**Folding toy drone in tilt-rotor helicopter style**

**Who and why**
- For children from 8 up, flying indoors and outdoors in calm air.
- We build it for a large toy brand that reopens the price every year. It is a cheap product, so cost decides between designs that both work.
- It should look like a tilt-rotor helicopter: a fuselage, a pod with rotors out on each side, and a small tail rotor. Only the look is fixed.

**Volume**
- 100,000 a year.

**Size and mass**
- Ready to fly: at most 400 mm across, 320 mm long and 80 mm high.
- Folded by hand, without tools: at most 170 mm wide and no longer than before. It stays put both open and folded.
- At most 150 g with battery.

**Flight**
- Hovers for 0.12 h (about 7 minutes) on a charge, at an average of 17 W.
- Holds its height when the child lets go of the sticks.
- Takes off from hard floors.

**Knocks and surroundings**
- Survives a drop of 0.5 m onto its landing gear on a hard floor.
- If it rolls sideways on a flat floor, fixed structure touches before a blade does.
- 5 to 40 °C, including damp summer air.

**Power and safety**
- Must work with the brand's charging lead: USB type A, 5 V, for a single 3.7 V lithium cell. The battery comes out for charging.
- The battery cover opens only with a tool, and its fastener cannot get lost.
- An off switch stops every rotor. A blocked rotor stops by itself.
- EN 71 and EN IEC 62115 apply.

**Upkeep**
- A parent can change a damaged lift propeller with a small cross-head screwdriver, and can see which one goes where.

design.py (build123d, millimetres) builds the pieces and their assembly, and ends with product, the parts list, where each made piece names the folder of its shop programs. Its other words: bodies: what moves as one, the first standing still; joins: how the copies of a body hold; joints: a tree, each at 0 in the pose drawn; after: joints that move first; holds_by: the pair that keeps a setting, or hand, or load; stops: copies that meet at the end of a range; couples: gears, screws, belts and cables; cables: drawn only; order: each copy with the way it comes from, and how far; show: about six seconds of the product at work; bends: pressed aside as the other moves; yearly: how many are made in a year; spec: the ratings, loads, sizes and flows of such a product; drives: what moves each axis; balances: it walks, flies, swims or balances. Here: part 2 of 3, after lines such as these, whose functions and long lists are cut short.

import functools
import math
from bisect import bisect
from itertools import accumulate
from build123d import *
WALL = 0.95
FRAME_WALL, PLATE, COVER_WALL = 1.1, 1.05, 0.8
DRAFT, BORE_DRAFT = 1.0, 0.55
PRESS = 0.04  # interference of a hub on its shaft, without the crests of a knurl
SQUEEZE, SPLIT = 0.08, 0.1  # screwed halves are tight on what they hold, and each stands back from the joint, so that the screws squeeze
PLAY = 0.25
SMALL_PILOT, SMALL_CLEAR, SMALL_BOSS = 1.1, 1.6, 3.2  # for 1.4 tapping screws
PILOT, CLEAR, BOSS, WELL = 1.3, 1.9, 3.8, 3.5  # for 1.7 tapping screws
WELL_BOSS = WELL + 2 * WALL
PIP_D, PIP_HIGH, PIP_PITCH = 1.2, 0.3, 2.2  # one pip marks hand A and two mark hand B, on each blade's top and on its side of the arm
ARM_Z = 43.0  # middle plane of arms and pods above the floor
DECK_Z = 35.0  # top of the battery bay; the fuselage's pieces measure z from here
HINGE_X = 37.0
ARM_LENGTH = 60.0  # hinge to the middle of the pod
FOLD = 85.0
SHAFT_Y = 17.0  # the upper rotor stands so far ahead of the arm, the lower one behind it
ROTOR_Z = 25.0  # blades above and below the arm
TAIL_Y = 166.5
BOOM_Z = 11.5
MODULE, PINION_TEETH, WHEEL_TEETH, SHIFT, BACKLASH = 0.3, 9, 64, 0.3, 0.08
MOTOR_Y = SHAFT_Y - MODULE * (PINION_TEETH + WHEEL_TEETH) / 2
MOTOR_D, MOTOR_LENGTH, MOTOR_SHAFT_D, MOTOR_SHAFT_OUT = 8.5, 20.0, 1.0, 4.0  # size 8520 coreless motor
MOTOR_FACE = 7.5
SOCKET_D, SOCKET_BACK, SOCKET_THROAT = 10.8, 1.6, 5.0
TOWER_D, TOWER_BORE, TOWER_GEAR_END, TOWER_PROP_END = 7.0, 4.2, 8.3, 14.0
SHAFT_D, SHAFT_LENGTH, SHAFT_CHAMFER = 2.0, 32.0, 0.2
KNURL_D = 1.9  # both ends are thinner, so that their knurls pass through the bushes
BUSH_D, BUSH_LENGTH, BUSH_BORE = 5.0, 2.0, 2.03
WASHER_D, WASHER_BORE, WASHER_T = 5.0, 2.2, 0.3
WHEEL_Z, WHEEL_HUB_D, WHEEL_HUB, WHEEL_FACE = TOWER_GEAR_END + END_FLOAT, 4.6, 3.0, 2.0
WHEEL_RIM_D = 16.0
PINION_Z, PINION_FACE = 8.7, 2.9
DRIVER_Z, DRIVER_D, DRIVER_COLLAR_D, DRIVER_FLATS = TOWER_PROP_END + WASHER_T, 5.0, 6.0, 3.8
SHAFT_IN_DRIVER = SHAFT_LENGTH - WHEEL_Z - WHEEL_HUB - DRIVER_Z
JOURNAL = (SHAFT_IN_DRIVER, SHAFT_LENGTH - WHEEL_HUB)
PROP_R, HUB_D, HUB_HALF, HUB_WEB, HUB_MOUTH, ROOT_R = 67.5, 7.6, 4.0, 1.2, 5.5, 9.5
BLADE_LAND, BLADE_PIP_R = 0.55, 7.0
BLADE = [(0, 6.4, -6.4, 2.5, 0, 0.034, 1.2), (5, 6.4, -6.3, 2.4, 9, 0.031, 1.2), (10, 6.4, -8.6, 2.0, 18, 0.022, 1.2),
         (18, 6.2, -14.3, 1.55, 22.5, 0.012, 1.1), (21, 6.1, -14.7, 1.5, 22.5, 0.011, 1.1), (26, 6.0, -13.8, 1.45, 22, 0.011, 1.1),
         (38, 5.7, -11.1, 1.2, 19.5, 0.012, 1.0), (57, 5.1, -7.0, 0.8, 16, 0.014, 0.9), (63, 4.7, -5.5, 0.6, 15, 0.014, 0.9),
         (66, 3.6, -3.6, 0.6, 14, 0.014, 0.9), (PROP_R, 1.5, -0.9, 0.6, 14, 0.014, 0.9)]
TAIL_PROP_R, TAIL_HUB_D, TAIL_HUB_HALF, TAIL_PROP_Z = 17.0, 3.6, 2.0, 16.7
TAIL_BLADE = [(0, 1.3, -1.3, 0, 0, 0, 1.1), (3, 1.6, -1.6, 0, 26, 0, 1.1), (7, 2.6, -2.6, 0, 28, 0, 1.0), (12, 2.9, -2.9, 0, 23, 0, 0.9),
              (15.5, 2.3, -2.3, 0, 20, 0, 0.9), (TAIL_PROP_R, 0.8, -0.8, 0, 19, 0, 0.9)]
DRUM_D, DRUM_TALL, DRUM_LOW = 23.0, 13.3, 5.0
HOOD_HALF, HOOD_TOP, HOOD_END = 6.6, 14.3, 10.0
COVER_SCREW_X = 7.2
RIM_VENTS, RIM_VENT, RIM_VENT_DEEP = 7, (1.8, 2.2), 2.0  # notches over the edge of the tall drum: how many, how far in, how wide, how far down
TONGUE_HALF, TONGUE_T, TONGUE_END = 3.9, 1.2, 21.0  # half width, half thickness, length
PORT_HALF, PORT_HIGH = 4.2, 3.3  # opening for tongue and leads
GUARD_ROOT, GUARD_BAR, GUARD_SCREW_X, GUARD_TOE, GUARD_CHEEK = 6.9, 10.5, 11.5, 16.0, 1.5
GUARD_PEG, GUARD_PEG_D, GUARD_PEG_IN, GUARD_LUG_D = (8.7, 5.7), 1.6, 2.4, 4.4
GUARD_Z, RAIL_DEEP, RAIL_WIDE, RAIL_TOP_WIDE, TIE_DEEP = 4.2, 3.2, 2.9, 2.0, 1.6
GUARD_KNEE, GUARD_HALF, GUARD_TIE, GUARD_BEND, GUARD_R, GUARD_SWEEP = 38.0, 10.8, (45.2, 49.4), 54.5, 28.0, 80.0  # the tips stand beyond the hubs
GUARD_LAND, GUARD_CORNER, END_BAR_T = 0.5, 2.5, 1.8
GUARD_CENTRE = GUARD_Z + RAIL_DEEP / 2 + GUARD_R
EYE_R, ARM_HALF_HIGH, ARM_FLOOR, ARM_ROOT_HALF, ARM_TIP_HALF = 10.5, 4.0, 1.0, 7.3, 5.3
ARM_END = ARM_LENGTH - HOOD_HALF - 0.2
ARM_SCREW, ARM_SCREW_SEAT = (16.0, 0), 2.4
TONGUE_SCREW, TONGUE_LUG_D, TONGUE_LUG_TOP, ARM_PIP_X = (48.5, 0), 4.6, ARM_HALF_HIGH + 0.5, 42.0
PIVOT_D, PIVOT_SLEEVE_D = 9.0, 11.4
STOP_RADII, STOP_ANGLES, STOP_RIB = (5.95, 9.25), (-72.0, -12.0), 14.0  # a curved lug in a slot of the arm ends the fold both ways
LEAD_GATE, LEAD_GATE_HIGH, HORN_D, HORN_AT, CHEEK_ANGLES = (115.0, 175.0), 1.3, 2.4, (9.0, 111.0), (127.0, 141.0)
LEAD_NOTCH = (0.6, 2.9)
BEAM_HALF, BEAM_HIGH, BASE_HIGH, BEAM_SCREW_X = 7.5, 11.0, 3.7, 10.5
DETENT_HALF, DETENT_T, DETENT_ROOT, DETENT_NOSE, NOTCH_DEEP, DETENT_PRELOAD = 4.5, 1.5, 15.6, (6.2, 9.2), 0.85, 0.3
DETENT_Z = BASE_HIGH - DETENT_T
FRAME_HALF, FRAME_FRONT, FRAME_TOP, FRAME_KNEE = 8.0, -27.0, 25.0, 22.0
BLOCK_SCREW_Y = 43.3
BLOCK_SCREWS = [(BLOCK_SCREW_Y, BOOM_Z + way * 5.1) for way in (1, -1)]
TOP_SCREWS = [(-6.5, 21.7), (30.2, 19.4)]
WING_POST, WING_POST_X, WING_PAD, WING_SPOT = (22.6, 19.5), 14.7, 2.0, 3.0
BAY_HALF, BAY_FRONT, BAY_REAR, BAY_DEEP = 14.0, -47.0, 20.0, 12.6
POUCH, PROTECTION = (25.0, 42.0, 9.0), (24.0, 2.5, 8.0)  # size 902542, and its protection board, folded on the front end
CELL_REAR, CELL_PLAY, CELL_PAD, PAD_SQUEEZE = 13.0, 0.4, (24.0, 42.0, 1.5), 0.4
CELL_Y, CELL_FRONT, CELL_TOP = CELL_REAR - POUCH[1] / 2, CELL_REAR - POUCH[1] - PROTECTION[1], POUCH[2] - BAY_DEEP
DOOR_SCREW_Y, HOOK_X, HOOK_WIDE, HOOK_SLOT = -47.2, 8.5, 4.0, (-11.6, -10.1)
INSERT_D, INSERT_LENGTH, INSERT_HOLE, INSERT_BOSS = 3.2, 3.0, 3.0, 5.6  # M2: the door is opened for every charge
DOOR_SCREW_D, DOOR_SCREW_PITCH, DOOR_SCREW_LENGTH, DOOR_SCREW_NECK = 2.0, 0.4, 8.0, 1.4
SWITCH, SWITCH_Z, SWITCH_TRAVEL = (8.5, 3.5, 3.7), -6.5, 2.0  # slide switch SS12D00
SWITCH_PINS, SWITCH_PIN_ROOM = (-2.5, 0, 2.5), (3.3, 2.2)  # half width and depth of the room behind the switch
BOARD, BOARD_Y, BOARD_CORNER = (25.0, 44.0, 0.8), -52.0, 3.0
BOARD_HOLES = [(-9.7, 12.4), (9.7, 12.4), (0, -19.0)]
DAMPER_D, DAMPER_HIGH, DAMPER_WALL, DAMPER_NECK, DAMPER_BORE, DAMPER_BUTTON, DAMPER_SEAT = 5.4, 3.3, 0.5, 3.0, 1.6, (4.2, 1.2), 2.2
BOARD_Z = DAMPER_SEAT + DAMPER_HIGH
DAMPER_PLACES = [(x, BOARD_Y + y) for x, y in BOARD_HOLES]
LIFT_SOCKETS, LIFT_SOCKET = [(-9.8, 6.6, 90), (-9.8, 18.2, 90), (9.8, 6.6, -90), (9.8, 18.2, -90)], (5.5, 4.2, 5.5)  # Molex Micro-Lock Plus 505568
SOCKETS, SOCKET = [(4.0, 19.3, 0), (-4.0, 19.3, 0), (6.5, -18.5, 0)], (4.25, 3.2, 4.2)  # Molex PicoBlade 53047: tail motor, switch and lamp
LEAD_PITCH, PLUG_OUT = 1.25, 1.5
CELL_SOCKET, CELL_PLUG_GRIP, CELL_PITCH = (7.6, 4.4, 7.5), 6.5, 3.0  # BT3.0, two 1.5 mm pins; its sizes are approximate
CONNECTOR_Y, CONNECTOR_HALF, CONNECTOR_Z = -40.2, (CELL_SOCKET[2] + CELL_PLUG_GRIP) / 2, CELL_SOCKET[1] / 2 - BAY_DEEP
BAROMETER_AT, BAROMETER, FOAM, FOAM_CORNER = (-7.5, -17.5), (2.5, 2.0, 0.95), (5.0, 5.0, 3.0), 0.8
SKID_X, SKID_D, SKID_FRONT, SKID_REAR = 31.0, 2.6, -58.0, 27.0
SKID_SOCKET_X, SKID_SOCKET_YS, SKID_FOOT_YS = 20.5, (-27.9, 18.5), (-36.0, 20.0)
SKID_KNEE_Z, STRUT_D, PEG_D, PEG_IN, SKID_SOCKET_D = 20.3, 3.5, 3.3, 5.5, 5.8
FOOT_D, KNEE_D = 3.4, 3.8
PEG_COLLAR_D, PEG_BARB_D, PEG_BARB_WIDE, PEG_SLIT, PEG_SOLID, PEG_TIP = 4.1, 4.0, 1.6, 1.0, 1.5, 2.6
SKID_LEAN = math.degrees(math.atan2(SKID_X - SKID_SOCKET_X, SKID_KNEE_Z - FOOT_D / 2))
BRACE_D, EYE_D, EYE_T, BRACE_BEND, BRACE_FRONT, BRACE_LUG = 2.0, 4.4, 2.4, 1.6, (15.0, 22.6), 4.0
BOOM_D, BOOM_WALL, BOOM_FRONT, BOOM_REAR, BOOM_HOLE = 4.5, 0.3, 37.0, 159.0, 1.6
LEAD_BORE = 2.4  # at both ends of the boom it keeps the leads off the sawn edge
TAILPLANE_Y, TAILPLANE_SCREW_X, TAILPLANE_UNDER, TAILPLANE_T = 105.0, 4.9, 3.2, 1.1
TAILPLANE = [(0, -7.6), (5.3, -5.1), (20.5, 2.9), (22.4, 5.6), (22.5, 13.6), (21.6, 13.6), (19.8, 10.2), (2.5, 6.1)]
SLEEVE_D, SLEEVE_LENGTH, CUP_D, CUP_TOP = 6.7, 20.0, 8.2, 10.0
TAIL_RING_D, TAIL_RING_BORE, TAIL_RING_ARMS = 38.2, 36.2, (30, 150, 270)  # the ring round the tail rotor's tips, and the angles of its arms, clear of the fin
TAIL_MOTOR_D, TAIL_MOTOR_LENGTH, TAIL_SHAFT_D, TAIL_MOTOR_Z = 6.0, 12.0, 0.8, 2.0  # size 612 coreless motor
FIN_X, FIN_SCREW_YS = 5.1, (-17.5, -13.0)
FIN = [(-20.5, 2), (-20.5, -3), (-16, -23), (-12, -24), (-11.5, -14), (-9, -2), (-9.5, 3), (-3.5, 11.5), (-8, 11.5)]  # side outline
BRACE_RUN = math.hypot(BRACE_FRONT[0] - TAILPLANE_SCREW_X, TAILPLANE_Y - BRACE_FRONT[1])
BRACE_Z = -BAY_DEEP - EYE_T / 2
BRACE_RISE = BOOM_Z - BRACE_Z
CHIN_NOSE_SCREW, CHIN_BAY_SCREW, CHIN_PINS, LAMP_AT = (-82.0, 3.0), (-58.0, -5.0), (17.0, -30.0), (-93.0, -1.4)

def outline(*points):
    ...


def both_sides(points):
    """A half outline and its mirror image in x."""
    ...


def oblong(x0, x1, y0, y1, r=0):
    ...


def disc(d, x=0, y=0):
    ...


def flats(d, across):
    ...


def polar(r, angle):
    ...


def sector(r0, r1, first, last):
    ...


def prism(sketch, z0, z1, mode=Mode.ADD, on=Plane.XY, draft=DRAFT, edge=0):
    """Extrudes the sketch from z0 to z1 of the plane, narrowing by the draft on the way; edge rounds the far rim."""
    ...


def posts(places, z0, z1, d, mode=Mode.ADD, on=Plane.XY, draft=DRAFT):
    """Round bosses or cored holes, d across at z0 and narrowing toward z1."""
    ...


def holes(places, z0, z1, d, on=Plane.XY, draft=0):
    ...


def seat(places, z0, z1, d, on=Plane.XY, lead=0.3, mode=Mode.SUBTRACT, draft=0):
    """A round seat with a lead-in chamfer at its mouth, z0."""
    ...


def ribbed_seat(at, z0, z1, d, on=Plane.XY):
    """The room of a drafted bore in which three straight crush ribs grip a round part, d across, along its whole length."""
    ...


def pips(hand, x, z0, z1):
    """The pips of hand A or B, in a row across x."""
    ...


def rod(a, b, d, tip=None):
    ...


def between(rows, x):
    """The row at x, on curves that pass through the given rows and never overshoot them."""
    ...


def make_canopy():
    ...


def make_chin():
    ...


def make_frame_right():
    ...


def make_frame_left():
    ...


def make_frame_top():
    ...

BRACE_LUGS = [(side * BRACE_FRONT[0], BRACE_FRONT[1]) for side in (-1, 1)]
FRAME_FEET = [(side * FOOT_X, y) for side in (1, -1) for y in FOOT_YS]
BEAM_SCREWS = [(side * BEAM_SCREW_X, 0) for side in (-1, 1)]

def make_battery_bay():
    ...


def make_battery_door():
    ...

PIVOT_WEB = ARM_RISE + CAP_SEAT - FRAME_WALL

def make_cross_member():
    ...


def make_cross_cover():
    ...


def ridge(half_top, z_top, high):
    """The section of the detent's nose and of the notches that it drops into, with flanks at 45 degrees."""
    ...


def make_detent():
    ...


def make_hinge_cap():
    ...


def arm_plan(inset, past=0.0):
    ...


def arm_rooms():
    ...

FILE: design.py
def arm_shell():
    """What the upper and the lower shell share."""
    floor = ARM_HALF_HIGH - ARM_FLOOR
    with BuildPart() as shell:
        prism(arm_plan(0), 0, ARM_HALF_HIGH, edge=0.6)
        add(arm_rooms(), mode=Mode.SUBTRACT)
        posts([(0, 0)], floor, 0, PIVOT_SLEEVE_D)
        posts([polar(*HORN_AT)], floor, 0, HORN_D)
        # An end wall and two ribs clamp the pod's tongue; the leads pass a notch in the wall
        for y0, y1 in ((0.4 - ARM_TIP_HALF, LEAD_NOTCH[0]), (LEAD_NOTCH[1], ARM_TIP_HALF - 0.4)):
            prism(oblong(ARM_END - 1.2, ARM_END - 0.1, y0, y1), floor, TONGUE_T, draft=0)
        prism(oblong(ARM_LENGTH - TONGUE_END + 0.3, ARM_LENGTH - TONGUE_END + 1.4, -ARM_TIP_HALF, 2.3), floor, TONGUE_T, draft=0)
        prism(oblong(ARM_LENGTH - TONGUE_END + 0.5, ARM_END - 0.5, -0.55, 0.55), floor, TONGUE_T, draft=0)
        seat([(0, 0)], ARM_HALF_HIGH, 0, PIVOT_D + PLAY)
    return shell.part


@functools.cache
def arm_upper():
    floor, half = ARM_HALF_HIGH - ARM_FLOOR, TONGUE_LUG_D / 2
    with BuildPart() as arm:
        add(arm_shell())
        posts([ARM_SCREW], floor, -TONGUE_T, BOSS - 0.1)
        holes([ARM_SCREW], -TONGUE_T, ARM_HALF_HIGH - 0.9, PILOT)
        posts([TONGUE_SCREW], floor, TONGUE_T, BOSS + 0.3)
        prism(oblong(TONGUE_SCREW[0] - half, ARM_END - 0.8, -half, half, half - 0.3), ARM_HALF_HIGH, TONGUE_LUG_TOP, draft=0)
        holes([TONGUE_SCREW], 0, TONGUE_LUG_TOP, CLEAR)
    return arm.part


@functools.cache
def arm_lower():
    floor = ARM_HALF_HIGH - ARM_FLOOR
    near, far = DETENT_NOSE
    first, last = STOP_ANGLES[0] - FOLD - 0.1, STOP_ANGLES[1] + 0.1
    with BuildPart() as arm:
        add(arm_shell().mirror(Plane.XY))
        posts([ARM_SCREW], -floor, -TONGUE_T, WELL_BOSS - 0.1)
        holes([ARM_SCREW], -ARM_HALF_HIGH, -ARM_SCREW_SEAT, WELL)
        holes([ARM_SCREW], -ARM_SCREW_SEAT, 0, CLEAR)
        posts([TONGUE_SCREW], -floor, TONGUE_T - 2 * SPLIT, BOSS - 0.1)
        holes([TONGUE_SCREW], TONGUE_T, 0.9 - ARM_HALF_HIGH, PILOT)
        for angles in ((first - STOP_RIB, first), (last, last + STOP_RIB)):
            prism(sector(PIVOT_SLEEVE_D / 2 - 0.4, EYE_R - 0.6, *angles), -floor, 0, draft=0)
        prism(sector(PIVOT_SLEEVE_D / 2 - 0.4, EYE_R - 0.6, last + STOP_RIB, 60), -floor, 0.8 - floor, draft=0)
        prism(sector(STOP_RADII[0] - 0.15, STOP_RADII[1] + 0.15, first, last), -ARM_HALF_HIGH, -floor, Mode.SUBTRACT, draft=0)
        for angle in (180, 180 - FOLD):  # a notch for the open arm and one for the folded
            prism(Rot(0, 0, angle) * oblong(PIVOT_SLEEVE_D / 2 - 0.5, EYE_R - 0.7, -1.6, 1.6), -floor, NOTCH_DEEP - floor)
            prism(ridge(0.15, NOTCH_DEEP - ARM_HALF_HIGH, NOTCH_DEEP), near - 0.3, far + 0.3, Mode.SUBTRACT, Plane.YZ.rotated((0, 0, angle)), 0)
    return arm.part


def marked_shell(shell, side, up, hand):
    with BuildPart() as arm:
        add(shell if side > 0 else shell.mirror(Plane.YZ))
        pips(hand, side * ARM_PIP_X, up * ARM_HALF_HIGH, up * (ARM_HALF_HIGH + PIP_HIGH))
    return arm.part


def make_arm_upper_right():
    return marked_shell(arm_upper(), 1, 1, "B")


def make_arm_lower_right():
    return marked_shell(arm_lower(), 1, -1, "A")


def make_arm_upper_left():
    return marked_shell(arm_upper(), -1, 1, "A")


def make_arm_lower_left():
    return marked_shell(arm_lower(), -1, -1, "B")


# ================================================================ pods and guards
@functools.cache
def make_pod_right():
    """Both drives' motor sockets and bearing towers in one piece; the front drive is the rear one turned over."""
    pegs = [(GUARD_PEG[0], way * GUARD_PEG[1]) for way in (1, -1)]
    with BuildPart() as pod:
        for way in (1, -1):
            tower, motor, bosses = [(0, way * SHAFT_Y)], [(0, way * MOTOR_Y)], [(x, way * SHAFT_Y) for x in (COVER_SCREW_X, -COVER_SCREW_X)]
            web = oblong(-0.7, 0.7, *sorted((way * MOTOR_Y, way * SHAFT_Y)))
            for end in (TOWER_GEAR_END, -TOWER_PROP_END):
                posts(tower, 0, way * end, TOWER_D, draft=BORE_DRAFT)
            for end in (TOWER_GEAR_END, -SOCKET_BACK):
                posts(motor, 0, way * end, SOCKET_D)
                prism(web, 0, way * (end - math.copysign(0.5, end)))
            prism(oblong(-COVER_SCREW_X, COVER_SCREW_X, way * SHAFT_Y - 1.2, way * SHAFT_Y + 1.2), -0.7, 0.7, draft=0)
            posts(bosses, 0, -way * (DRUM_LOW - COVER_WALL), SMALL_BOSS + 0.1)
            posts(bosses, 0, way * COVER_WALL, SMALL_BOSS + 0.1)
            posts([(0, 0)], 0, way * (HOOD_TOP - COVER_WALL), SMALL_BOSS + 0.3)
            posts([(GUARD_SCREW_X, 0)], 0, way * GUARD_Z, SMALL_BOSS + 0.4)
            posts(pegs, 0, way * GUARD_Z, SMALL_BOSS + 0.1)
            prism(oblong(GUARD_BAR - GUARD_CHEEK, GUARD_BAR, -GUARD_PEG[1], GUARD_PEG[1]), 0, way * GUARD_Z)
            for x, y in pegs:
                prism(oblong(x, GUARD_TOE, y - GUARD_CHEEK / 2, y + GUARD_CHEEK / 2), 0, way * GUARD_Z)
        prism(oblong(-TONGUE_END, GUARD_BAR - 0.2, -TONGUE_HALF, TONGUE_HALF, 1), -TONGUE_T, TONGUE_T, draft=0)
        prism(oblong(GUARD_ROOT + 0.5, GUARD_BAR - 0.4, -GUARD_PEG[1], GUARD_PEG[1]), -TONGUE_T, TONGUE_T, draft=0)
        for way in (1, -1):
            tower, motor, bosses = [(0, way * SHAFT_Y)], [(0, way * MOTOR_Y)], [(x, way * SHAFT_Y) for x in (COVER_SCREW_X, -COVER_SCREW_X)]
            add(ribbed_seat(*motor, -way * SOCKET_BACK, way * MOTOR_FACE, MOTOR_D), mode=Mode.SUBTRACT)
            holes(motor, way * MOTOR_FACE, way * TOWER_GEAR_END, SOCKET_THROAT)
            for end in (way * TOWER_GEAR_END, -way * TOWER_PROP_END):
                holes(tower, end, 0, TOWER_BORE + 2 * abs(end) * math.tan(math.radians(BORE_DRAFT)), draft=BORE_DRAFT)
                add(ribbed_seat(*tower, end, end - math.copysign(BUSH_LENGTH, end), BUSH_D), mode=Mode.SUBTRACT)
            for places, mouth, end in ((bosses, COVER_WALL - DRUM_LOW, 0), (bosses, COVER_WALL, 0), ([(0, 0)], HOOD_TOP - COVER_WALL, HOOD_TOP - 4.8),
                                       ([(GUARD_SCREW_X, 0)], GUARD_Z, 0)):
                holes(places, way * mouth, way * end, SMALL_PILOT + 0.02, draft=BORE_DRAFT)
            seat(pegs, way * GUARD_Z, 0, GUARD_PEG_D + 0.06, lead=0.2, draft=BORE_DRAFT)
        holes([(TONGUE_SCREW[0] - ARM_LENGTH, 0)], -TONGUE_T, TONGUE_T, BOSS - 0.05)
    return pod.part


def make_pod_left():
    return mirror(make_pod_right(), Plane.YZ)


def pod_skin(inset):
    """A tall drum over one drive's wheel, a low one round the other's tower, and the hood over the motors."""
    half, edge = HOOD_HALF - inset, 0 if inset else 0.8
    with BuildSketch(mode=Mode.PRIVATE) as hood:
        add(oblong(-half, half, -MOTOR_Y, HOOD_END - inset))
        with Locations((0, -MOTOR_Y)):
            Circle(half)
    with BuildPart() as skin:
        prism(disc(DRUM_D - 2 * inset, 0, SHAFT_Y), 0, DRUM_TALL - inset, edge=edge)
        prism(disc(DRUM_D - 2 * inset, 0, -SHAFT_Y), 0, DRUM_LOW - inset, edge=edge)
        prism(hood.sketch, 0, HOOD_TOP - inset, edge=edge * 0.7)
    return skin.part


def pod_port():
    return oblong(-HOOD_HALF - 1, HOOD_HALF + 1, -PORT_HALF, PORT_HALF)


COVER_SCREWS = [(0, 0, HOOD_TOP), (COVER_SCREW_X, -SHAFT_Y, DRUM_LOW), (-COVER_SCREW_X, -SHAFT_Y, DRUM_LOW)]


def rim_vents():
    deep, wide = RIM_VENT
    with BuildSketch(mode=Mode.PRIVATE) as plan:
        with Locations((0, SHAFT_Y)), PolarLocations(DRUM_D / 2, RIM_VENTS, -30, 240, endpoint=True):
            RectangleRounded(2 * deep, wide, 0.6)
    with BuildPart() as vents:
        prism(plan.sketch, DRUM_TALL + 0.5, DRUM_TALL - RIM_VENT_DEEP, draft=3)
    return vents.part


def make_pod_cover():
    with BuildSketch(mode=Mode.PRIVATE) as tall_vents:
        with Locations((0, SHAFT_Y)):
            with PolarLocations(4.6, 4, 45):
                Ellipse(1.4, 2.5)
            Circle(0.7)
    with BuildSketch(mode=Mode.PRIVATE) as low_vents:
        with Locations((0, -SHAFT_Y)):
            Circle(TOWER_D / 2 + 0.05)
            with Locations(*(Rot(0, 0, angle) * Pos(7.2, 0) for angle in (36, 144, 222, 270, 318))):
                Ellipse(1.3, 1.9)
    with BuildPart() as cover:
        add(pod_skin(0))
        add(pod_skin(COVER_WALL), mode=Mode.SUBTRACT)
        prism(pod_port(), 0, PORT_HIGH, Mode.SUBTRACT)
        prism(tall_vents.sketch, DRUM_TALL - COVER_WALL, DRUM_TALL, Mode.SUBTRACT, draft=0)
        add(rim_vents(), mode=Mode.SUBTRACT)
        prism(low_vents.sketch, DRUM_LOW - COVER_WALL, DRUM_LOW, Mode.SUBTRACT, draft=0)
        posts([(0, -MOTOR_Y)], HOOD_TOP - COVER_WALL, MOTOR_LENGTH - MOTOR_FACE + PLAY, 2.4)  # keeps the motor in mesh
        for x in (-3.1, 3.1):  # let the rotor's wash in over the motor
            prism(oblong(x - 0.8, x + 0.8, -MOTOR_Y - 2.8, -MOTOR_Y + 2.8, 0.7), HOOD_TOP - COVER_WALL, HOOD_TOP, Mode.SUBTRACT, draft=0)
        for x, y, z in COVER_SCREWS:
            holes([(x, y)], z - COVER_WALL, z, SMALL_CLEAR)
    return cover.part


def guard_arc(r, angle):
    """x and z of a point on the guard's bend."""
    return GUARD_BEND + r * math.sin(math.radians(angle)), GUARD_CENTRE - r * math.cos(math.radians(angle))


def rail_section(x, y):
    top = GUARD_Z + RAIL_DEEP
    return Face(Wire.make_polygon([(x, y - RAIL_WIDE / 2, GUARD_Z), (x, y + RAIL_WIDE / 2, GUARD_Z), (x, y + RAIL_TOP_WIDE / 2, top),
                                   (x, y - RAIL_TOP_WIDE / 2, top)]))


def tie_relief():
    """The hollow under the tie, between the rails."""
    half = GUARD_HALF - RAIL_WIDE / 2 - 0.3
    with BuildPart() as relief:
        prism(oblong(GUARD_TIE[0] - 1, GUARD_TIE[1] + 1, -half, half), GUARD_Z, GUARD_Z + RAIL_DEEP - TIE_DEEP, draft=3)
    return relief.part


def guard_corners():
    """What is taken off to round the two corners of the end bar."""
    side, top, r = GUARD_HALF + RAIL_WIDE / 2, guard_arc(GUARD_R - RAIL_DEEP / 2, GUARD_SWEEP)[1], GUARD_CORNER
    with BuildSketch(mode=Mode.PRIVATE) as corners:
        for way in (1, -1):
            with BuildLine():
                start, end = (way * (side - r), top + 0.1), (way * (side + 0.1), top - r - 0.7)
                RadiusArc(start, end, way * 1.5 * r)
                Polyline(end, (way * (side + 2), end[1]), (way * (side + 2), top + 2), (start[0], top + 2), start)
            make_face()
    with BuildPart() as cut:
        prism(corners.sketch, GUARD_BEND + GUARD_R - 6, GUARD_BEND + GUARD_R + 6, on=Plane.YZ, draft=0)
    return cut.part


def make_guard():
    outer, top = GUARD_R + RAIL_DEEP / 2, GUARD_Z + RAIL_DEEP
    end_bar = outline(guard_arc(outer, GUARD_SWEEP - 11), guard_arc(outer, GUARD_SWEEP), guard_arc(outer - END_BAR_T, GUARD_SWEEP),
                      guard_arc(outer - GUARD_LAND, GUARD_SWEEP - 11))
    with BuildPart() as guard:
        for way in (1, -1):
            y = way * GUARD_PEG[1]
            loft([rail_section(GUARD_ROOT, y), rail_section(GUARD_TOE - 2, y), rail_section(GUARD_KNEE, way * GUARD_HALF),
                  rail_section(GUARD_BEND, way * GUARD_HALF)], ruled=True)
            revolve(rail_section(GUARD_BEND, way * GUARD_HALF), Axis((GUARD_BEND, 0, GUARD_CENTRE), (0, -1, 0)), GUARD_SWEEP)
            posts([(GUARD_PEG[0], y)], GUARD_Z, GUARD_Z - GUARD_PEG_IN, GUARD_PEG_D)
        prism(oblong(*GUARD_TIE, -GUARD_HALF, GUARD_HALF), GUARD_Z, top, draft=3)
        add(tie_relief(), mode=Mode.SUBTRACT)
        holes([(sum(GUARD_TIE) / 2, 0)], top, top - PIP_HIGH, PIP_D, draft=3)
        prism(end_bar, -GUARD_HALF, GUARD_HALF, on=Plane.XZ, draft=0)
        add(guard_corners(), mode=Mode.SUBTRACT)
        prism(oblong(GUARD_ROOT, GUARD_BAR, -GUARD_PEG[1], GUARD_PEG[1]), GUARD_Z, top)
        posts([(GUARD_SCREW_X, 0)], GUARD_Z, top, GUARD_LUG_D)
        holes([(GUARD_SCREW_X, 0)], GUARD_Z, top, SMALL_CLEAR)
    return guard.part


# ================================================================ gears, shafts and propellers
def spur(teeth, shift, thinner):
    """The outline of an involute wheel of 20 degrees, with a tooth on +x."""
    pitch, pressure = MODULE * teeth / 2, math.radians(20)
    base, tip, root = pitch * math.cos(pressure), pitch + MODULE * (0.95 + shift), pitch - MODULE * (1.25 - shift)
    involute = lambda a: math.tan(a) - a
    half = lambda r: math.degrees((MODULE * (math.pi / 2 + 2 * shift * math.tan(pressure)) - thinner) / (2 * pitch) + involute(pressure) - involute(math.acos(min(base / r, 1))))
    start = max(base, root)
    radii, edges = (start, (start + tip) / 2, tip), []
    for k in range(teeth):
        middle, following = 360 * k / teeth, 360 * (k + 1) / teeth
        up, down = [polar(r, middle - half(r)) for r in radii], [polar(r, middle + half(r)) for r in radii[::-1]]
        gap = [down[-1], *([polar(root, middle + half(start)), polar(root, following - half(start))] if root < base else []),
               polar(start, following - half(start))]
        edges += [Edge.make_three_point_arc(*up), Edge.make_line(up[-1], down[0]), Edge.make_three_point_arc(*down), *map(Edge.make_line, gap, gap[1:])]
    return Face(Wire(edges))


def make_wheel():
    rim = WASHER_T
    with BuildPart() as wheel:
        prism(spur(WHEEL_TEETH, -SHIFT, BACKLASH), rim, rim + WHEEL_FACE, draft=0)
        holes([(0, 0)], rim + WHEEL_FACE, rim + WALL, WHEEL_RIM_D, draft=2)
        posts([(0, 0)], 0, WHEEL_HUB, WHEEL_HUB_D, draft=0)
        holes([polar(5.2, 72 * k) for k in range(5)], 0, WHEEL_HUB, 4.0)
        seat([(0, 0)], 0, WHEEL_HUB, KNURL_D - PRESS, lead=0.2)
    return wheel.part


def make_pinion():
    with BuildPart() as pinion:
        prism(spur(PINION_TEETH, SHIFT, 0), 0, PINION_FACE, draft=0)
        holes([(0, 0)], 0, PINION_FACE, MOTOR_SHAFT_D - PRESS)
    return pinion.part


def make_rotor_shaft():
    with BuildPart() as shaft:
        posts([(0, 0)], 0, SHAFT_LENGTH, KNURL_D, draft=0)
        chamfer(shaft.edges().filter_by(GeomType.CIRCLE), SHAFT_CHAMFER)
        posts([(0, 0)], *JOURNAL, SHAFT_D, draft=0)
    return shaft.part


def ring(outside, bore, high):
    with BuildPart() as part:
        posts([(0, 0)], 0, high, outside, draft=0)
        holes([(0, 0)], 0, high, bore)
    return part.part


def make_bush():
    return ring(BUSH_D, BUSH_BORE, BUSH_LENGTH)


DRIVER_HIGH = ROTOR_Z - HUB_WEB / 2 - DRIVER_Z


def make_propeller_driver():
    shoulder = ROTOR_Z - HUB_HALF + 0.8 - DRIVER_Z
    with BuildPart() as driver:
        posts([(0, 0)], 0, 1.4, DRIVER_COLLAR_D)
        posts([(0, 0)], 1.4, shoulder, DRIVER_D + 0.25)
        prism(flats(DRIVER_D, DRIVER_FLATS), shoulder, DRIVER_HIGH, draft=0.5)
        seat([(0, 0)], 0, SHAFT_IN_DRIVER, KNURL_D - PRESS, lead=0.2)
        holes([(0, 0)], DRIVER_HIGH, SHAFT_IN_DRIVER, SMALL_PILOT)
    return driver.part


def blade_surface(rows, x, y):
    """Height of the blade's middle surface; the blade on -x is the one on +x turned half round."""
    _, _, _, rise, pitch, camber, _ = between(rows, min(abs(x), rows[-1][0]))
    return rise + math.copysign(1, x) * y * math.tan(math.radians(pitch)) - camber * y * y


def blades(rows, stations, fatter=0.0):
    sections = []
    for x in stations:
        _, lead, trail, _, _, _, thick = between(rows, abs(x))
        y0, y1 = (trail, lead) if x >= 0 else (-lead, -trail)
        y0, y1, faces = y0 - fatter / 2, y1 + fatter / 2, []
        for way in (1, -1):
            spots = [(y0 + (y1 - y0) * k / 4, (BLADE_LAND + (thick - BLADE_LAND) * (0, 0.85, 1, 0.85, 0)[k]) / 2 + fatter) for k in range(5)]
            faces.append([Vector(x, y, blade_surface(rows, x, y) + way * half) for y, half in spots])
        upper, lower = faces[0], faces[1][::-1]
        sections.append(Wire([Edge.make_spline(upper, parameters=range(5)), Edge.make_line(upper[-1], lower[0]),
                              Edge.make_spline(lower, parameters=range(5)), Edge.make_line(lower[-1], upper[0])]))
    return Solid.make_loft(sections)


def span(radius, count):
    """Stations from tip to tip, closer together where the tips round off."""
    return [radius * math.sin(1.45 * k / count) / math.sin(1.45) for k in range(-count, count + 1)]


@functools.cache
def lift_propeller():
    """Turns anticlockwise, seen from above. The hub takes its driver from either side, so it serves above and below."""
    with BuildPart() as root:
        add(blades(BLADE, [2.5 * k for k in range(-4, 5)], 0.3))
        posts([(0, 0)], -8, 8, 2 * ROOT_R, Mode.INTERSECT, draft=0)
    with BuildPart() as propeller:
        add(blades(BLADE, span(PROP_R, 24)))
        add(root.part)
        posts([(0, 0)], BLADE[0][3] - 0.5, HUB_HALF, HUB_D)
        posts([(0, 0)], BLADE[0][3] - 0.5, -HUB_HALF, HUB_D)
        for way in (1, -1):
            prism(flats(DRIVER_D + 0.1, DRIVER_FLATS + 0.1), way * (HUB_HALF - 1), way * HUB_WEB / 2, Mode.SUBTRACT, draft=0.5)
            holes([(0, 0)], way * HUB_HALF, way * (HUB_HALF - 1), HUB_MOUTH, draft=4)
        holes([(0, 0)], -HUB_WEB, HUB_WEB, SMALL_CLEAR)
    return propeller.part


def marked_propeller(hand):
    _, _, _, rise, _, _, thick = between(BLADE, BLADE_PIP_R)
    with BuildPart() as propeller:
        add(lift_propeller() if hand == "A" else lift_propeller().mirror(Plane.XZ))
        for way in (1, -1):
            pips(hand, way * BLADE_PIP_R, rise + 0.4, rise + thick / 2 + 0.6 + PIP_HIGH)
    return propeller.part


@functools.cache
def make_propeller_a():
    return marked_propeller("A")


@functools.cache
def make_propeller_b():
    return marked_propeller("B")


def make_tail_propeller():
    with BuildPart() as propeller:
        add(blades(TAIL_BLADE, span(TAIL_PROP_R, 10)))
        posts([(0, 0)], -TAIL_HUB_HALF, TAIL_HUB_HALF, TAIL_HUB_D, draft=0)
        fillet(propeller.edges().filter_by(GeomType.CIRCLE).sort_by(Axis.Z)[-1], 0.8)
        half = (TAIL_SHAFT_D - 2 * PRESS) / 2  # a square bore: its four flats crush on the shaft
        prism(oblong(-half, half, -half, half), -TAIL_HUB_HALF, TAIL_HUB_HALF - 0.9, Mode.SUBTRACT, draft=0)
    return propeller.part


# ================================================================ skids and tail
SKID_RISE = math.hypot(SKID_X - SKID_SOCKET_X, SKID_KNEE_Z - FOOT_D / 2)
PEG_MOUTH = DECK_Z - BAY_DEEP - SKID_KNEE_Z
PEG_LENGTH = PEG_MOUTH + PEG_IN + PEG_TIP


@functools.cache
def make_skid_right():
    """Lying in the plane of its struts: the rail runs along y, the struts rise along x, and the pegs lean out of the plane."""
    up = Vector(math.cos(math.radians(SKID_LEAN)), 0, -math.sin(math.radians(SKID_LEAN)))
    with BuildPart() as skid:
        rod((0, SKID_FOOT_YS[0], 0), (0, SKID_REAR, 0), SKID_D)
        rod((0, SKID_FOOT_YS[0], 0), (0, SKID_FRONT + 1, 0), SKID_D, 1.7)
        rod((0, SKID_REAR, 0), (0, SKID_REAR + 0.5, 0), SKID_D, 1.8)
        rod((0, SKID_FRONT + 1, 0), (0, SKID_FRONT, 0), 1.7, 1.0)
        for foot, knee in zip(SKID_FOOT_YS, SKID_SOCKET_YS):
            bend = Vector(SKID_RISE, knee, 0)
            rod((0, foot, 0), bend, SKID_D - 0.2, STRUT_D)
            rod(bend, bend + up * (PEG_LENGTH - PEG_D / 2), PEG_D)
            for at, d in (((0, foot, 0), FOOT_D), (bend, KNEE_D)):
                with Locations(at):
                    Sphere(d / 2, rotation=(0, 90, 0))
            with Locations(Plane(bend + up * (PEG_LENGTH - PEG_D / 2), z_dir=up)):
                Sphere(PEG_D / 2, 0, 90, align=(Align.CENTER, Align.CENTER, Align.MIN))
            collar, barb = bend + up * (PEG_MOUTH - 0.6), bend + up * (PEG_MOUTH + PEG_IN + 0.05)
            for flank in (-1.1, 0.9):
                rod(collar, collar + up * flank, PEG_COLLAR_D, PEG_D - 0.1)
            with BuildPart():
                rod(barb, barb + up * 1.2, PEG_BARB_D, PEG_D - 0.4)
                with Locations(Plane(barb, x_dir=(0, 1, 0), z_dir=up)):
                    Box(2 * PEG_BARB_D, PEG_BARB_WIDE, 4, mode=Mode.INTERSECT)
            root = (bend + up * (PEG_MOUTH + PEG_SOLID)).X
            prism(oblong(root, root + PEG_LENGTH, knee - PEG_SLIT / 2, knee + PEG_SLIT / 2, 0.4), -PEG_LENGTH, PEG_D, Mode.SUBTRACT, draft=0)
    return skid.part


def make_skid_left():
    return mirror(make_skid_right(), Plane.XY)


BOOM_HOLES = [y - BOOM_FRONT for y in (BLOCK_SCREW_Y, *(TAIL_Y + y for y in FIN_SCREW_YS))]


def make_boom():
    with BuildPart() as boom:
        posts([(0, 0)], 0, BOOM_FRONT - BOOM_REAR, BOOM_D, on=Plane.XZ, draft=0)
        holes([(0, 0)], 0, BOOM_FRONT - BOOM_REAR, BOOM_D - 2 * BOOM_WALL, Plane.XZ)
        holes([(y, 0) for y in BOOM_HOLES], 0, BOOM_D, BOOM_HOLE, Plane.YZ)  # key it to frame and holder
    return boom.part


def make_brace():
    with BuildPart() as brace:
        rod((BRACE_BEND, 0, 0), (BRACE_RUN - BRACE_BEND, 0, BRACE_RISE), BRACE_D)
        for x, z, hole in ((0, 0, CLEAR), (BRACE_RUN, BRACE_RISE, CLEAR + PLAY)):
            posts([(x, 0)], z - EYE_T / 2, z + EYE_T / 2, EYE_D, draft=0)
            holes([(x, 0)], z - EYE_T, z + EYE_T, hole)
    return brace.part


TAILPLANE_SCREWS = [(way * TAILPLANE_SCREW_X, 0) for way in (-1, 1)]


def make_tailplane():
    with BuildSketch(mode=Mode.PRIVATE) as plan:
        add(outline(*both_sides(TAILPLANE)))
        fillet([v for v in plan.vertices() if v.Y < 5.7 and not 5 < abs(v.X) < 6], 3)
    with BuildPart() as tailplane:
        prism(plan.sketch, TAILPLANE_UNDER, TAILPLANE_UNDER + TAILPLANE_T, draft=0)
        posts(TAILPLANE_SCREWS, TAILPLANE_UNDER, EYE_T / 2, EYE_D)
        prism(oblong(-3.1, 3.1, -2.0, 5.5), TAILPLANE_UNDER, EYE_T / 2)  # saddle
        holes([(0, 0)], -10, 10, BOOM_D - SQUEEZE, Plane.XZ)
        holes(TAILPLANE_SCREWS, 0, 6, CLEAR)
    return tailplane.part


def make_tail_clamp():
    with BuildPart() as clamp:
        posts(TAILPLANE_SCREWS, -EYE_T / 2, -6.2, BOSS + 0.2)
        prism(oblong(-3.4, 3.4, -2.0, 3.5), -EYE_T / 2, -3.6)
        holes([(0, 0)], -10, 10, BOOM_D - SQUEEZE, Plane.XZ)
        holes(TAILPLANE_SCREWS, 0, -7, PILOT)
    return clamp.part


FIN_SCREWS = [(y, 0) for y in FIN_SCREW_YS]


def cup_room():
    with BuildPart() as room:
        add(ribbed_seat((0, 0), CUP_TOP, TAIL_MOTOR_Z, TAIL_MOTOR_D))
        posts([(0, 0)], TAIL_MOTOR_Z, -1.9, 4.4)
    return room.part


def sleeve_room():
    with BuildPart() as room:
        add(ribbed_seat((0, 0), SLEEVE_LENGTH, TAIL_Y - BOOM_REAR - PLAY, BOOM_D, Plane.XZ))
        posts([(0, 0)], TAIL_Y - BOOM_REAR, 0, LEAD_BORE, on=Plane.XZ)
    return room.part


def lead_slot():
    """Opens the cup below and behind: the leads drop straight out of it, are pushed straight into the boom, and draw up into the slot."""
    half = LEAD_BORE / 2
    with BuildPart() as slot:
        prism(oblong(-half - 0.15, half + 0.15, -half - 0.3, CUP_D, 0.5), -CUP_D, half + 0.2)
    return slot.part


def make_tail_holder():
    with BuildPart() as holder:
        with BuildSketch(Plane.XZ):
            with BuildLine():
                Polyline((0, -CUP_D / 2), (0, CUP_TOP), (CUP_D / 2, CUP_TOP), (CUP_D / 2, 0))
                RadiusArc((CUP_D / 2, 0), (0, -CUP_D / 2), CUP_D / 2)
            make_face()
        revolve(axis=Axis.Z)
        posts([(0, 0)], 0, SLEEVE_LENGTH, SLEEVE_D, on=Plane.XZ, draft=0)
        posts(FIN_SCREWS, 0, FIN_X, SMALL_BOSS + 0.2, on=Plane.YZ)
        # Three arms rise from the cup, under the blades, to the ring round their tips
        low, high, root, reach = TAIL_PROP_Z - TAIL_HUB_HALF, TAIL_PROP_Z + TAIL_HUB_HALF, CUP_D / 2 - 0.5, TAIL_RING_D / 2 - 0.2
        ring_arm = outline((root, CUP_TOP - 2.2), (reach, low - 1.5), (reach, low + 0.6), (root, CUP_TOP - 0.4))
        for angle in TAIL_RING_ARMS:
            prism(ring_arm, -0.8, 0.8, on=Plane((0, 0, 0), x_dir=(*polar(1, angle), 0), z_dir=(*polar(1, angle - 90), 0)), draft=0)
        posts([(0, 0)], low, high, TAIL_RING_D)
        holes([(0, 0)], high, low, TAIL_RING_BORE, draft=DRAFT)
        add(cup_room(), mode=Mode.SUBTRACT)
        add(sleeve_room(), mode=Mode.SUBTRACT)
        add(lead_slot(), mode=Mode.SUBTRACT)
        holes(FIN_SCREWS, 0, FIN_X, SMALL_PILOT, Plane.YZ)
    return holder.part

def make_tail_fin():
    with BuildSketch(mode=Mode.PRIVATE) as plan:
        add(outline(*FIN))
        fillet(plan.vertices(), 1.2)
    with BuildPart() as fin:
        prism(plan.sketch, FIN_X, FIN_X + FRAME_WALL, on=Plane.YZ, draft=0)
        holes(FIN_SCREWS, FIN_X, FIN_X + FRAME_WALL, SMALL_CLEAR, Plane.YZ)
    return fin.part


# ================================================================ electrics and bought parts
def board_outline():
    x, y, c = BOARD[0] / 2, BOARD[1] / 2, BOARD_CORNER
    return both_sides([(x - c, -y), (x, c - y), (x, y)])


def make_board():
    with BuildPart() as board:
        prism(outline(*board_outline()), 0, BOARD[2], draft=0)
        holes(BOARD_HOLES, 0, BOARD[2], DAMPER_NECK)
    return board.part


def block(size, r=0):
    with BuildPart() as part:
        prism(oblong(-size[0] / 2, size[0] / 2, -size[1] / 2, size[1] / 2, r), 0, size[2], draft=0)
    return part.part


def make_barometer_foam():
    return block(FOAM, FOAM_CORNER)


def make_cell_pad():
    return block(CELL_PAD, FOAM_CORNER)


def make_cell():
    with BuildPart() as cell:
        add(block(POUCH))
        add(Pos(0, -(POUCH[1] + PROTECTION[1]) / 2, (POUCH[2] - PROTECTION[2]) / 2) * block(PROTECTION))
        fillet(cell.edges().filter_by(Axis.Y), 2)
    return cell.part


def make_damper():
    """Its ball stands on z = 0, with a neck and a button at each end."""
    neck, bore, (button, thick) = DAMPER_NECK / 2, DAMPER_BORE / 2, DAMPER_BUTTON
    shoulder, top, wall = button / 2, DAMPER_HIGH + BOARD[2], DAMPER_WALL
    with BuildPart() as damper:
        with BuildSketch(Plane.XZ):
            with BuildLine():
                Polyline((shoulder - wall, wall), (bore, wall), (bore, -WALL - thick), (neck - 0.2, -WALL - thick), (shoulder, -WALL - 0.3), (shoulder, -WALL),
                         (neck, -WALL), (neck, 0), (shoulder, 0))
                ThreePointArc((shoulder, 0), (DAMPER_D / 2, DAMPER_HIGH / 2), (shoulder, DAMPER_HIGH))
                Polyline((shoulder, DAMPER_HIGH), (neck, DAMPER_HIGH), (neck, top), (shoulder, top), (shoulder, top + 0.3), (neck - 0.2, top + thick),
                         (bore, top + thick), (bore, DAMPER_HIGH - wall), (shoulder - wall, DAMPER_HIGH - wall))
                ThreePointArc((shoulder - wall, DAMPER_HIGH - wall), (DAMPER_D / 2 - wall, DAMPER_HIGH / 2), (shoulder - wall, wall))
            make_face()
        revolve(axis=Axis.Z)
    return damper.part


def plug_plan(size, grow=0.0):
    """Two chamfered corners key the plug."""
    x, y = size[0] / 2 - 0.5 + grow, size[1] / 2 - 0.5 + grow
    return outline(*both_sides([(x, -y), (x, y - 0.5), (x - 0.5, y)]))


def socket(size):
    with BuildPart() as part:
        add(block(size))
        prism(plug_plan(size), 1.2, size[2], Mode.SUBTRACT, draft=0)
    return part.part


def plug(size, out):
    with BuildPart() as part:
        prism(plug_plan(size, 0.01), 1.2, size[2] + out, draft=0)
    return part.part


def make_cell_plug():
    """Behind its keyed nose it has a ribbed body for finger and thumb."""
    mouth = CELL_SOCKET[2]
    with BuildPart() as part:
        add(plug(CELL_SOCKET, 0))
        add(Pos(0, 0, mouth) * block((*CELL_SOCKET[:2], CELL_PLUG_GRIP), 0.5))
        with Locations((0, 0, mouth + CELL_PLUG_GRIP / 2)), GridLocations(CELL_SOCKET[0], 0, 2, 1), Locations((0, 0, -1.6), (0, 0, 0), (0, 0, 1.6)):
            Box(0.8, 2 * CELL_SOCKET[1], 0.8, mode=Mode.SUBTRACT)
    return part.part


def make_switch_case():
    """Its face lies at z = 0 and its three pins, cropped after soldering, point to -z."""
    with BuildPart() as case:
        prism(oblong(-SWITCH[0] / 2, SWITCH[0] / 2, -SWITCH[2] / 2, SWITCH[2] / 2), -SWITCH[1], 0, draft=0)
        prism(oblong(-0.8 - SWITCH_TRAVEL / 2, 0.8 + SWITCH_TRAVEL / 2, -0.8, 0.8), -1.5, 0, Mode.SUBTRACT, draft=0)
        posts([(x, 0) for x in SWITCH_PINS], -SWITCH[1], -SWITCH[1] - 1.5, 0.6, draft=0)
    return case.part


def make_switch_slider():
    with BuildPart() as slider:
        prism(oblong(-0.75, 0.75, -0.75, 0.75), -1.45, 3, draft=0)
    return slider.part


def motor_can(d, length, shaft):
    """Its front face lies at z = 0."""
    with BuildPart() as can:
        posts([(0, 0)], 0, -length, d, draft=0)
        chamfer(can.edges().filter_by(GeomType.CIRCLE), 0.3)
        holes([(0, 0)], 0, 2 - length, shaft + 0.04)
    return can.part


def motor_rotor(length, shaft, out):
    with BuildPart() as rotor:
        posts([(0, 0)], 2.05 - length, out, shaft, draft=0)
    return rotor.part


def make_lamp():
    with BuildPart() as lamp:
        posts([(0, 0)], 0, 1, 3.8, draft=0)
        prism(disc(3.0), 1, 5.16, draft=0, edge=1.45)
        for x in (-1.25, 1.25):
            prism(oblong(x - 0.25, x + 0.25, -0.25, 0.25), 0, -4, draft=0)
    return lamp.part


def make_insert():
    with BuildPart() as insert:
        posts([(0, 0)], 0, -INSERT_LENGTH, INSERT_D, draft=0)
        holes([(0, 0)], 0, -INSERT_LENGTH, DOOR_SCREW_D)
    return insert.part


def make_door_screw():
    with BuildPart() as screw:
        prism(disc(4.0), 0, 1.6, draft=0, edge=0.8)
        posts([(0, 0)], 0, -DOOR_SCREW_LENGTH, DOOR_SCREW_NECK, draft=0)
        posts([(0, 0)], INSERT_LENGTH - DOOR_SCREW_LENGTH, -DOOR_SCREW_LENGTH, DOOR_SCREW_D, draft=0)
        for turn in (0, 90):
            prism(Rot(0, 0, turn) * oblong(-1.0, 1.0, -0.24, 0.24), 1.6, 0.6, Mode.SUBTRACT, draft=0)
    return screw.part


@functools.cache
def tapping_screw(d, length):
    """Pan head with a cross recess; the head bears on z = 0."""
    head, high = round(1.9 * d, 1), 0.83 * d
    with BuildPart() as screw:
        prism(disc(head), 0, high, draft=0, edge=0.45 * d)
        posts([(0, 0)], 0, 0.8 * d - length, d, draft=0)
        posts([(0, 0)], 0.8 * d - length, -length, d, draft=26)
        for turn in (0, 90):
            prism(Rot(0, 0, turn) * oblong(-0.5 * d, 0.5 * d, -0.12 * d, 0.12 * d), high, 0.35 * d, Mode.SUBTRACT, draft=0)
    return screw.part


# ================================================================ where everything stands
UP, DOWN, RIGHT, LEFT, AFT, AHEAD = [0, 0, 1], [0, 0, -1], [1, 0, 0], [-1, 0, 0], [0, 1, 0], [0, -1, 0]
OVER = Rot(180, 0, 0)
DECK = Pos(0, 0, DECK_Z)
ON_BOARD = DECK * Pos(0, BOARD_Y, BOARD_Z)
AT_TAILPLANE = DECK * Pos(0, TAILPLANE_Y, BOOM_Z)
AT_TAIL = DECK * Pos(0, TAIL_Y, BOOM_Z)
AT_SWITCH = DECK * Pos(0, BAY_REAR, SWITCH_Z) * Rot(-90, 0, 0)
AT_DOOR_SCREW = DECK * Pos(0, DOOR_SCREW_Y, -BAY_DEEP - PLATE) * OVER
AT_DOOR_HOOKS = DECK * Pos(0, BAY_REAR - WALL, HOOK_SLOT[0])
AT_LAMP = DECK * Pos(0, LAMP_AT[0], LAMP_AT[1] + 1) * OVER
AT_CELL_SOCKET = DECK * Plane((-CONNECTOR_HALF, CONNECTOR_Y, CONNECTOR_Z), x_dir=AFT, z_dir=RIGHT).location
AT_LIFT_SOCKETS, AT_SOCKETS = ([ON_BOARD * Pos(x, y, BOARD[2]) * Rot(0, 0, turn) for x, y, turn in row] for row in (LIFT_SOCKETS, SOCKETS))
SIDES = {"left": -1, "right": 1}
AT_HINGES = [Pos(side * HINGE_X, 0, ARM_Z) for side in SIDES.values()]
AT_PODS = [Pos(side * (HINGE_X + ARM_LENGTH), 0, ARM_Z) for side in SIDES.values()]
TAIL_PROP_ANGLE = 36
# name, side, up (1) or down (-1), angle of the blades as drawn, angle for stowing, sense of rotation
ROTORS = [("left upper", -1, 1, 86, 167, 1), ("left lower", -1, -1, 138, 157.5, -1), ("right upper", 1, 1, 50, 13, -1), ("right lower", 1, -1, 59, 22.5, 1)]
AT_DRIVES = [AT_PODS[side > 0] * (OVER if up > 0 else Pos()) for _, side, up, *_ in ROTORS]
AT_PROPS = [AT_PODS[side > 0] * Pos(0, -up * SHAFT_Y, up * ROTOR_Z) * Rot(0, 0, angle) for _, side, up, angle, *_ in ROTORS]
AT_HUBS = [place * (Pos() if up > 0 else OVER) for place, (_, _, up, *_) in zip(AT_PROPS, ROTORS)]
AT_GUARDS = [place * Rot(0, 0, 90 - 90 * side) for place, (_, side, *_) in zip(AT_DRIVES, ROTORS)]
AT_MOTORS = [place * Pos(0, MOTOR_Y, MOTOR_FACE) for place in AT_DRIVES]
AT_TAIL_MOTOR = AT_TAIL * Pos(0, 0, TAIL_MOTOR_Z + TAIL_MOTOR_LENGTH)
BRACE_SPLAY = math.degrees(math.asin((BRACE_FRONT[0] - TAILPLANE_SCREW_X) / BRACE_RUN))


def facing(side):
    """Turns a screw so that its head faces +x or -x."""
    return Rot(0, 90 * side, 0)


# Each kind of screw, in sets that are driven in one step.
SCREWS = {
    (1.4, 4): {
        **{f"cover {k}": [place * Pos(*at) for at in COVER_SCREWS] for k, place in enumerate(AT_DRIVES)},
        # The driver's flats carry the torque, so these screws only hold the propellers on.
        **{f"propeller {k}": [place * Pos(0, 0, HUB_WEB / 2)] for k, place in enumerate(AT_HUBS)}},
    (1.4, 5): {
        **{f"top {name}": [DECK * Pos(side * FRAME_HALF, y, z) * facing(side) for y, z in TOP_SCREWS] for name, side in SIDES.items()},
        **{f"wing {name}": [DECK * Pos(side * (WING_POST_X + WING_PAD), *WING_POST) * facing(side)] for name, side in SIDES.items()},
        "fin": [AT_TAIL * Pos(FIN_X + FRAME_WALL, y, z) * facing(1) for y, z in FIN_SCREWS]},
    (1.4, 7): {f"guard {k}": [place * Pos(GUARD_SCREW_X, 0, GUARD_Z + RAIL_DEEP)] for k, place in enumerate(AT_GUARDS)},
    (1.7, 5): {
        **{f"arm {name}": [Pos(side * (HINGE_X + ARM_SCREW[0]), 0, ARM_Z - ARM_SCREW_SEAT) * OVER] for name, side in SIDES.items()},
        **{f"cap {name}": [DECK * Pos(side * HINGE_X, 0, PIVOT_WEB) * OVER] for name, side in SIDES.items()},
        "block": [DECK * Pos(-SPLIT - FRAME_WALL, y, z) * facing(-1) for y, z in BLOCK_SCREWS],
        "feet": [DECK * Pos(x, y, -WALL) * OVER for x, y in FRAME_FEET],
        "chin": [DECK * Pos(0, y, z - FRAME_WALL) * OVER for y, z in (CHIN_BAY_SCREW, CHIN_NOSE_SCREW)]},
    (1.7, 6): {"braces": [DECK * Pos(x, y, BRACE_Z - EYE_T / 2) * OVER for x, y in BRACE_LUGS]},
    (1.7, 7): {"beam": [DECK * Pos(x, y, -WALL) * OVER for x, y in BEAM_SCREWS],
               **{f"tongue {name}": [Pos(side * (HINGE_X + TONGUE_SCREW[0]), 0, ARM_Z + TONGUE_LUG_TOP)] for name, side in SIDES.items()}},
    (1.7, 10): {"tailplane": [AT_TAILPLANE * Pos(x, y, TAILPLANE_UNDER + TAILPLANE_T) for x, y in TAILPLANE_SCREWS]},
}


def screws_placed(d, length):
    return [place * tapping_screw(d, length) for places in SCREWS[d, length].values() for place in places]


def screws(name):
    """The copies of one set."""
    for (d, length), sets in SCREWS.items():
        owners = [owner for owner, places in sets.items() for _ in places]
        if name in sets:
            return [f"Screw {d}x{length}-{k + 1}" for k, owner in enumerate(owners) if owner == name]


if __name__ == "__main__":
    detent, cap, cover, guard, brace = make_detent(), make_hinge_cap(), make_pod_cover(), make_guard(), make_brace()
    wheel, pinion, shaft, bush, driver = make_wheel(), make_pinion(), make_rotor_shaft(), make_bush(), make_propeller_driver()
    can, rotor = motor_can(MOTOR_D, MOTOR_LENGTH, MOTOR_SHAFT_D), motor_rotor(MOTOR_LENGTH, MOTOR_SHAFT_D, MOTOR_SHAFT_OUT)
    washer, damper = ring(WASHER_D, WASHER_BORE, WASHER_T), make_damper()
    lead_socket, lead_plug, lift_socket, lift_plug = socket(SOCKET), plug(SOCKET, PLUG_OUT), socket(LIFT_SOCKET), plug(LIFT_SOCKET, PLUG_OUT)
    assembly = Compound(children=[
        DECK * make_battery_bay(),  # Battery bay-1
        DECK * make_battery_door(),  # Battery door-1
        DECK * make_canopy(),  # Canopy-1
        DECK * make_chin(),  # Chin-1
        DECK * make_frame_left(),  # Frame left-1
        DECK * make_frame_right(),  # Frame right-1
        DECK * make_frame_top(),  # Frame top-1
        DECK * make_cross_member(),  # Cross member-1
        DECK * make_cross_cover(),  # Cross cover-1
        *[DECK * Pos(side * BEAM_SCREW_X, 0, DETENT_Z) * Rot(0, 0, 90 - 90 * side) * detent for side in SIDES.values()],  # Detent
        *[place * cap for place in AT_HINGES],  # Hinge cap
        AT_HINGES[0] * make_arm_upper_left(),  # Arm upper left-1
        AT_HINGES[0] * make_arm_lower_left(),  # Arm lower left-1
        AT_HINGES[1] * make_arm_upper_right(),  # Arm upper right-1
        AT_HINGES[1] * make_arm_lower_right(),  # Arm lower right-1
        AT_PODS[0] * make_pod_left(),  # Pod left-1
        AT_PODS[1] * make_pod_right(),  # Pod right-1
        *[place * cover for place in AT_DRIVES],  # Pod cover
        *[place * guard for place in AT_GUARDS],  # Guard
        *[place * can for place in AT_MOTORS],  # Lift motor
        *[place * rotor for place in AT_MOTORS],  # Lift motor rotor
        *[place * Pos(0, MOTOR_Y, PINION_Z) * Rot(0, 0, -90) * pinion for place in AT_DRIVES],  # Pinion
        *[place * Pos(0, SHAFT_Y, WHEEL_Z) * wheel for place in AT_DRIVES],  # Wheel
        *[place * Pos(0, SHAFT_Y, WHEEL_Z + WHEEL_HUB - SHAFT_LENGTH) * shaft for place in AT_DRIVES],  # Rotor shaft
        *[place * Pos(0, SHAFT_Y, z) * bush for place in AT_DRIVES for z in (TOWER_GEAR_END - BUSH_LENGTH, -TOWER_PROP_END)],  # Bush
        *[place * Pos(0, SHAFT_Y, WHEEL_Z - WASHER_T if r[2] > 0 else -DRIVER_Z) * washer for place, r in zip(AT_DRIVES, ROTORS)],  # Thrust washer
        *[place * Pos(0, 0, DRIVER_Z - ROTOR_Z) * driver for place in AT_HUBS],  # Propeller driver
        *[place * make_propeller_a() for place, r in zip(AT_PROPS, ROTORS) if r[5] > 0],  # Propeller A
        *[place * make_propeller_b() for place, r in zip(AT_PROPS, ROTORS) if r[5] < 0],  # Propeller B
        Pos(-SKID_X, 0, FOOT_D / 2) * Rot(0, SKID_LEAN - 90, 0) * make_skid_left(),  # Skid left-1
        Pos(SKID_X, 0, FOOT_D / 2) * Rot(0, -SKID_LEAN - 90, 0) * make_skid_right(),  # Skid right-1
        DECK * Pos(0, BOOM_FRONT, BOOM_Z) * make_boom(),  # Boom-1
        *[DECK * Pos(x, y, BRACE_Z) * Rot(0, 0, 90 + math.copysign(BRACE_SPLAY, x)) * brace for x, y in BRACE_LUGS],  # Brace
        AT_TAILPLANE * make_tailplane(),  # Tailplane-1
        AT_TAILPLANE * make_tail_clamp(),  # Tail clamp-1
        AT_TAIL * make_tail_holder(),  # Tail holder-1
        AT_TAIL * make_tail_fin(),  # Tail fin-1
        AT_TAIL_MOTOR * motor_can(TAIL_MOTOR_D, TAIL_MOTOR_LENGTH, TAIL_SHAFT_D),  # Tail motor-1
        AT_TAIL_MOTOR * motor_rotor(TAIL_MOTOR_LENGTH, TAIL_SHAFT_D, 3.8),  # Tail motor rotor-1
        AT_TAIL * Pos(0, 0, TAIL_PROP_Z) * Rot(0, 0, TAIL_PROP_ANGLE) * make_tail_propeller(),  # Tail propeller-1
        ON_BOARD * make_board(),  # Board-1
        *[DECK * Pos(x, y, DAMPER_SEAT) * damper for x, y in DAMPER_PLACES],  # Damper
        ON_BOARD * Pos(*BAROMETER_AT, BOARD[2]) * block(BAROMETER),  # Barometer-1
        ON_BOARD * Pos(*BAROMETER_AT, BOARD[2]) * make_barometer_foam(),  # Barometer foam-1
        *[place * lift_socket for place in AT_LIFT_SOCKETS],  # Motor socket
        *[place * lift_plug for place in AT_LIFT_SOCKETS],  # Motor plug
        *[place * lead_socket for place in AT_SOCKETS],  # Socket
        *[place * lead_plug for place in AT_SOCKETS],  # Plug
        AT_CELL_SOCKET * socket(CELL_SOCKET),  # Cell socket-1
        AT_CELL_SOCKET * make_cell_plug(),  # Cell plug-1
        DECK * Pos(0, CELL_Y, CELL_TOP) * make_cell_pad(),  # Cell pad-1
        DECK * Pos(0, CELL_Y, -BAY_DEEP) * make_cell(),  # Cell-1
        AT_SWITCH * make_switch_case(),  # Switch-1
        AT_SWITCH * Pos(-SWITCH_TRAVEL / 2, 0, 0) * make_switch_slider(),  # Switch slider-1
        AT_LAMP * make_lamp(),  # Lamp-1
        *screws_placed(1.4, 4),  # Screw 1.4x4
        *screws_placed(1.4, 5),  # Screw 1.4x5
        *screws_placed(1.4, 7),  # Screw 1.4x7
        *screws_placed(1.7, 5),  # Screw 1.7x5
        *screws_placed(1.7, 6),  # Screw 1.7x6
        *screws_placed(1.7, 7),  # Screw 1.7x7
        *screws_placed(1.7, 10),  # Screw 1.7x10
        AT_DOOR_SCREW * Pos(0, 0, INSERT_LENGTH - DOOR_SCREW_LENGTH) * make_insert(),  # Insert-1
        AT_DOOR_SCREW * make_door_screw(),  # Door screw-1
    ])


# ================================================================ leads
def lead(colour, d, *runs):
    """One lead through runs of (body, place, points). A point may end in a heading; if not, it heads from the one before to the one after."""
    spots = [(body, (place * Pos(*point[:3])).position, point[3:]) for body, place, points in runs for point in points]
    through = []
    for k, (body, at, heading) in enumerate(spots):
        before, after = spots[max(k - 1, 0)][1], spots[min(k + 1, len(spots) - 1)][1]
        way = Vector(*heading) if heading else sum((step.normalized() / step.length for step in (at - before, after - at) if step.length), Vector())
        through.append([body, [round(v, 2) for v in at], [round(v, 3) for v in way.normalized()]])
    return {"d": d, "finish": f"{colour} plastic", "through": through}


def into_plug(place, size, pole, heading, bend):
    """The last run of a lead: it arrives level, on the heading, and bends down into its pole of a plug on the board."""
    top = (place * Pos(LEAD_PITCH * (pole - 0.5), 0, size[2] + PLUG_OUT)).position
    crest = top + (Vector(UP) - Vector(heading).normalized()) * bend
    return "frame", Pos(), [(*crest, *heading), (*top, *DOWN)]
